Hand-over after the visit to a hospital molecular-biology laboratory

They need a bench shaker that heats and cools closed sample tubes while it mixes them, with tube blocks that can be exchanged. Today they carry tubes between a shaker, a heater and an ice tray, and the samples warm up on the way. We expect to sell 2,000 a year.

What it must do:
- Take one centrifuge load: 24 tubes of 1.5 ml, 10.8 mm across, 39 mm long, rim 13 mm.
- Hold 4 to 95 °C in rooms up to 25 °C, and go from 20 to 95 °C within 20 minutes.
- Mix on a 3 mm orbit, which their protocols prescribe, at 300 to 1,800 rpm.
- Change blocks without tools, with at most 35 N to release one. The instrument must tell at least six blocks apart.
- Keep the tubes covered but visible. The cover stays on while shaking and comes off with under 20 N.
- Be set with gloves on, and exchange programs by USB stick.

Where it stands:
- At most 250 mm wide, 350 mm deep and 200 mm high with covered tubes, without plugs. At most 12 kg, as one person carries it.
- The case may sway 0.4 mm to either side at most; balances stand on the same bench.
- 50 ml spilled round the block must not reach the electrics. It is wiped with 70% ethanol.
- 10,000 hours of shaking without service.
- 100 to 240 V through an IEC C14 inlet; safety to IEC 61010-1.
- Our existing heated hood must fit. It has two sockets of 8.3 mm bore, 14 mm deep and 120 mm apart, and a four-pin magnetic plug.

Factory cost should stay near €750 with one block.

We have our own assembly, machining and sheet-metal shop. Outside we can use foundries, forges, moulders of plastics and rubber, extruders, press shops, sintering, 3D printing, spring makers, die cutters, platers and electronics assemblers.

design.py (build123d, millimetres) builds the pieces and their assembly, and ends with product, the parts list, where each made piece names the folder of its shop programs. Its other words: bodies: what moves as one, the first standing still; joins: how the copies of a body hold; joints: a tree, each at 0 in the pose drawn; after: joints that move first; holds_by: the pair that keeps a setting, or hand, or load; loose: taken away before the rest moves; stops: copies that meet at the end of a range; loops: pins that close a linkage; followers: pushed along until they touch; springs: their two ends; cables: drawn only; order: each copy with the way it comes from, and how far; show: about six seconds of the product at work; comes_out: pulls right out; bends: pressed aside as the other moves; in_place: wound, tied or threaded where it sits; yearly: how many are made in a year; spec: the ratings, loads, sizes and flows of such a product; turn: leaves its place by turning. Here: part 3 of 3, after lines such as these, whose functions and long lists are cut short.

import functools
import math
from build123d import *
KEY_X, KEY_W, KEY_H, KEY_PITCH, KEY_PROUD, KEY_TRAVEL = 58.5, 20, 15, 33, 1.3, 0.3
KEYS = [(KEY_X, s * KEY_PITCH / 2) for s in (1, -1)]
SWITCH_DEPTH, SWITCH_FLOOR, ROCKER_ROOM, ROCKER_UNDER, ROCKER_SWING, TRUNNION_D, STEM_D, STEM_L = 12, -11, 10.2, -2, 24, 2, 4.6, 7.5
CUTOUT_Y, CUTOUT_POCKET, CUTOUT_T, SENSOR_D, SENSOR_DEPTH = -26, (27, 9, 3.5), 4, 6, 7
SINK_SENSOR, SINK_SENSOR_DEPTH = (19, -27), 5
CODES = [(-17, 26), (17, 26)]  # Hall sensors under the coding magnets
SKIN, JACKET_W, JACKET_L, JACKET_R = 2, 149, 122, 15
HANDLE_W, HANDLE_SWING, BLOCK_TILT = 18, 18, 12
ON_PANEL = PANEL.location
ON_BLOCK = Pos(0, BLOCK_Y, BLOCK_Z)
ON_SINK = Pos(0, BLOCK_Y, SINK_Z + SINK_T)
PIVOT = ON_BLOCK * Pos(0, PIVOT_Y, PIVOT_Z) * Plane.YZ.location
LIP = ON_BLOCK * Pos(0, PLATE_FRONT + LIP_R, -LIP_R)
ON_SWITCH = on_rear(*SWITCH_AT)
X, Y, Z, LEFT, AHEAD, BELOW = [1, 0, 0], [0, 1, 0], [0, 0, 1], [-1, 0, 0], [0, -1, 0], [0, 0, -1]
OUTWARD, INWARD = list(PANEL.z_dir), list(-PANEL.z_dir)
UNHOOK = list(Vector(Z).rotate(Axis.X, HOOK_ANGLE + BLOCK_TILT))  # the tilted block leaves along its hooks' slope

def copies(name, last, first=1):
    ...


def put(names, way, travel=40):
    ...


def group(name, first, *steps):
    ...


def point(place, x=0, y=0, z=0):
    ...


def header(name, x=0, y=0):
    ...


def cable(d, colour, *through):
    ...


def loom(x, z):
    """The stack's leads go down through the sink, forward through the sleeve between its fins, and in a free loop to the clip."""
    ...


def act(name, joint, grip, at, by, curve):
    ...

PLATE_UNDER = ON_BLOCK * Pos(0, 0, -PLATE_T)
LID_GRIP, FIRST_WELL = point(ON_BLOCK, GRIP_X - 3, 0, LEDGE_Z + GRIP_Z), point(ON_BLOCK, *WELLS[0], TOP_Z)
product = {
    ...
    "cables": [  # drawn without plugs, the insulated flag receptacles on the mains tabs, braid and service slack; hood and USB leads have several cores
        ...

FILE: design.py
        *[cable(0.8, "white", ["carrier", point(PLATE_UNDER, x), BELOW], *loom(x, 0.3), header("sensors", 2 * x)) for x in (-0.5, 0.5)],
        *[cable(0.6, "white", ["carrier", point(ON_SINK, SINK_SENSOR[0] - 2.5, SINK_SENSOR[1] + s / 2, 1.5), LEFT], *loom(1.7 * s, 0.3), header("sensors", 9 * s))
          for s in (-1, 1)],
        *[cable(0.6, "yellow", ["carrier", point(PLATE_UNDER, x + lead, y, SENSOR_DEPTH - 1.5), BELOW], ["carrier", point(ON_SINK, x / 5 + lead, 15, 1), AHEAD],
                *loom(x / 15 + lead, 1.4), header("sensors", math.copysign(5, x) + 3 * lead)) for x, y in CODES for lead in (-0.7, 0, 0.7)],
    ],
    "order": [
        {"put": ["Chassis-1"]},
        group("drive", ["Motor-1", "Motor shaft-1"], put("Motor plate-1", Z), put(copies("Motor screw", 4), Z)),
        put("@drive", Z, 60), put(copies("Mount screw", 4), Z), put("Eccentric-1", Z), put(copies("Set screw", 2), AHEAD),
        # The table is clamped up on a surface plate, on which its leaves, bars and the carrier's flange all stand flush
        group("table", ["Carrier-1"], put(["Bearing outer ring-1", "Bearing inner ring-1"], Z, 60),
              put("Clamp strip-9", Y), put("Leaf-4", Y), put("Side bar-1", AHEAD),
              put(["Clamp strip-5", "Clamp strip-7"], Y), put([*copies("Carrier screw", 4, 3), *copies("Leaf screw", 10, 9)], Y),
              put("Clamp strip-8", AHEAD), put("Leaf-3", AHEAD), put("Clamp strip-6", AHEAD), put(copies("Carrier screw", 2), AHEAD),
              put("Spacer-1", Z), put("Cross bar-1", Z), put(copies("Frame screw", 2), AHEAD, 50),
              put(["Leaf-1", "Leaf-2"], Z), put(copies("Clamp strip", 4, 3), Z), put(copies("Leaf screw", 6, 5), LEFT), put(copies("Leaf screw", 8, 7), X),
              put(copies("Counterweight", 2), BELOW), put(copies("Weight screw", 4), BELOW, 50)),
        put("@table", Z, 70), put(copies("Clamp strip", 2), Z), put(copies("Leaf screw", 2), LEFT), put(copies("Leaf screw", 4, 3), X),
        put("Balance disc-1", Z, 50), put("Disc screw-1", Z, 50), put("Earth tag-5", Y), put("Earth screw-4", Y),
        group("sink", ["Heat sink-1"], put("Fin cover-1", BELOW), put(["Stack dowel-1", "Sink cutout-1", "Temperature sensor-2", "Lead bush-1"], Z)),
        put("@sink", Z), put(copies("Sink screw", 4), Z), put("Gasket-1", Z), put(copies("Peltier module", 2), Z),
        group("plate", ["Thermal plate-1"], put(copies("Centring pin", 2) + copies("Latch stud", 2), Z),
              put(["Temperature sensor-1", "Thermal cutout-1", *copies("Hall sensor", 2)], BELOW)),
        put("@plate", Z), put(copies("Stack washer", 4), Z), put(copies("Conical washer", 4), Z), put(copies("Stack screw", 4), Z), put("Lead sleeve-1", AHEAD),
        group("rear", ["Rear panel-1"], put("Earth screw-1", Y), put("Earth tag-4", AHEAD), put("Earth nut-1", AHEAD),
              put("Fan-1", AHEAD), put(copies("Fan screw", 4), Y), put("Duct-1", AHEAD), put(copies("Duct screw", 2), Y)),
        put("@rear", Y, 80), put([*copies("Earth tag", 2), *copies("Supply standoff", 4)], Z, 100), put(["Earth tag-3", "Power supply-1"], Z),
        put([*copies("Earth screw", 3, 2), *copies("Rear screw", 2), *copies("Supply screw", 4)], Z, 100),
        put(["Mains inlet-1", "USB port-1", "Hood port-1"], Y), put(["Mains switch-1", "Mains rocker-1", "Rocker plunger-1", "Rocker spring-1", "Contact blade-1"], Y),
        put(copies("Standoff", 4), Z), put("Control board-1", Z), put("Cable clip-1", Z), put(copies("Board screw", 4), Z),
        {"put": copies("Cable tie", 4), "in_place": "tied"},
        put("Base tray-1", BELOW, 100), put(copies("Foot", 4), BELOW), put(copies("Foot sleeve", 4), BELOW),
        put(copies("Foot washer", 4), BELOW), put(copies("Foot screw", 4), BELOW),
        group("keys", ["Key board-1"], *[put([f"Key switch-{i}", f"Key switch plunger-{i}"], OUTWARD) for i in (1, 2)]),
        group("housing", ["Housing top-1"], put(copies("Insert", 4), BELOW), put(copies("Insert", 6, 5), Z), put(copies("Post", 2), Z),
              put(copies("Key", 2), OUTWARD), put("Overlay-1", OUTWARD), put("Display seal-1", INWARD), put("Display-1", INWARD), put("@keys", INWARD),
              put(copies("Panel screw", 6), INWARD), put("Housing shell-1", BELOW, 80)),
        put("@housing", Z, 130), put(copies("Case screw", 4), BELOW, 130),
        put("Deck boot-1", Z), {"put": ["Boot tie-1"], "in_place": "tied"},  # the boot is stretched over the lip
        group("block", ["Block core-1"], put(copies("Coding magnet", 2), BELOW), put(copies("Hook", 2), AHEAD), put(copies("Hook screw", 4), AHEAD),
              put(copies("Latch spring", 2), Y), put("Release handle-1", Z), put("Handle pin-1", X, 80), put("Block jacket-1", Z, 50),
              put("Well seal-1", Z), put("Block top-1", Z), put(copies("Block screw", 6), BELOW)),
        {**put("@block", UNHOOK, 20), "turn": {"at": point(LIP), "axis": X, "angle": BLOCK_TILT}},  # hooked in and swung down
        put("Lid-1", Z),
    ],
    "show": [{"move": {"run key": KEY_TRAVEL}, "seconds": 0.2}, {"move": {"run key": 0}, "seconds": 0.2},
             {"move": {"motor": 1800}, "seconds": 2.5, "steady": True},
             {"move": {"lid": 30}, "seconds": 0.7}, {"move": {"lid": 0}, "seconds": 0.6},
             {"move": {"handle": HANDLE_SWING}, "seconds": 0.4}, {"move": {"block.turn": BLOCK_TILT}, "seconds": 0.7},
             {"move": {"block.turn": 0}, "seconds": 0.6}, {"move": {"handle": 0}, "seconds": 0.2}],
    "spec": {
        "size": [220, 318, None], "volts": 230, "watts": 200, "rpm": 3000, "range_c": [0, 105],  # this block's code limits it to 2,000 rpm
        "mates": [["Block core-1", "tube 1.5 hole"]], "wetted": [], "meets": ["water", "ethanol"],
        "hot": {"Thermal plate-1": 105, "Block core-1": 105},
        "acts": [
            act("switch on", "rocker", "Mains rocker-1", point(ON_SWITCH, 0, 5.6, 5), ["Rocker spring-1", ["Rocker plunger-1", "Contact blade-1"]],
                [[0, 5], [9, 3.7], [ROCKER_SWING / 2, 0], [15, -1.1], [ROCKER_SWING, -2.3]]),
            act("press release handle", "handle", "Release handle-1", point(PIVOT, 13.3, 14.5), copies("Latch spring", 2), [[0, 16], [11, 22], [HANDLE_SWING, 27]]),
            act("tilt block", "block.turn", "Block jacket-1", point(ON_BLOCK, JACKET_W / 2, 40, 14), [], [[0, 3], [BLOCK_TILT, 3]]),
            act("lift block off", "block.slide", "Block jacket-1", point(ON_BLOCK, JACKET_W / 2, 0, 19), [], [[0, 5], [40, 5]]),
            act("lid off", "lid", "Lid-1", LID_GRIP, [["Lid-1", "Block jacket-1"]], [[0, 9], [1, 15], [2, 2], [7, 0.7], [30, 0.7]]),
            {"act": "tube into hole", "mate": "tube 1.5", "hold": "Block core-1", "at": FIRST_WELL, "curve": [[0, 0], [34, 0.1], [35, 2]], "source": "worked"},
            act("lid on", "lid", "Lid-1", LID_GRIP, [["Lid-1", "Block jacket-1"]], [[30, -0.7], [7, -0.7], [1, 15], [0, 2]]),
            *[act("key press", name, f"Key-{i}", point(ON_PANEL, *at, KEY_PROUD), ["dome of the bought switch"], [[0, 0.5], [0.2, 4], [KEY_TRAVEL, 3.5]])
              for i, (name, at) in enumerate(zip(("short key", "run key"), KEYS), 1)],
            {"act": "tube from hole", "mate": "tube 1.5", "hold": "Block core-1", "at": FIRST_WELL, "curve": [[0, 1], [1, 0.1], [35, 0]], "source": "worked"},
        ],
    },
}
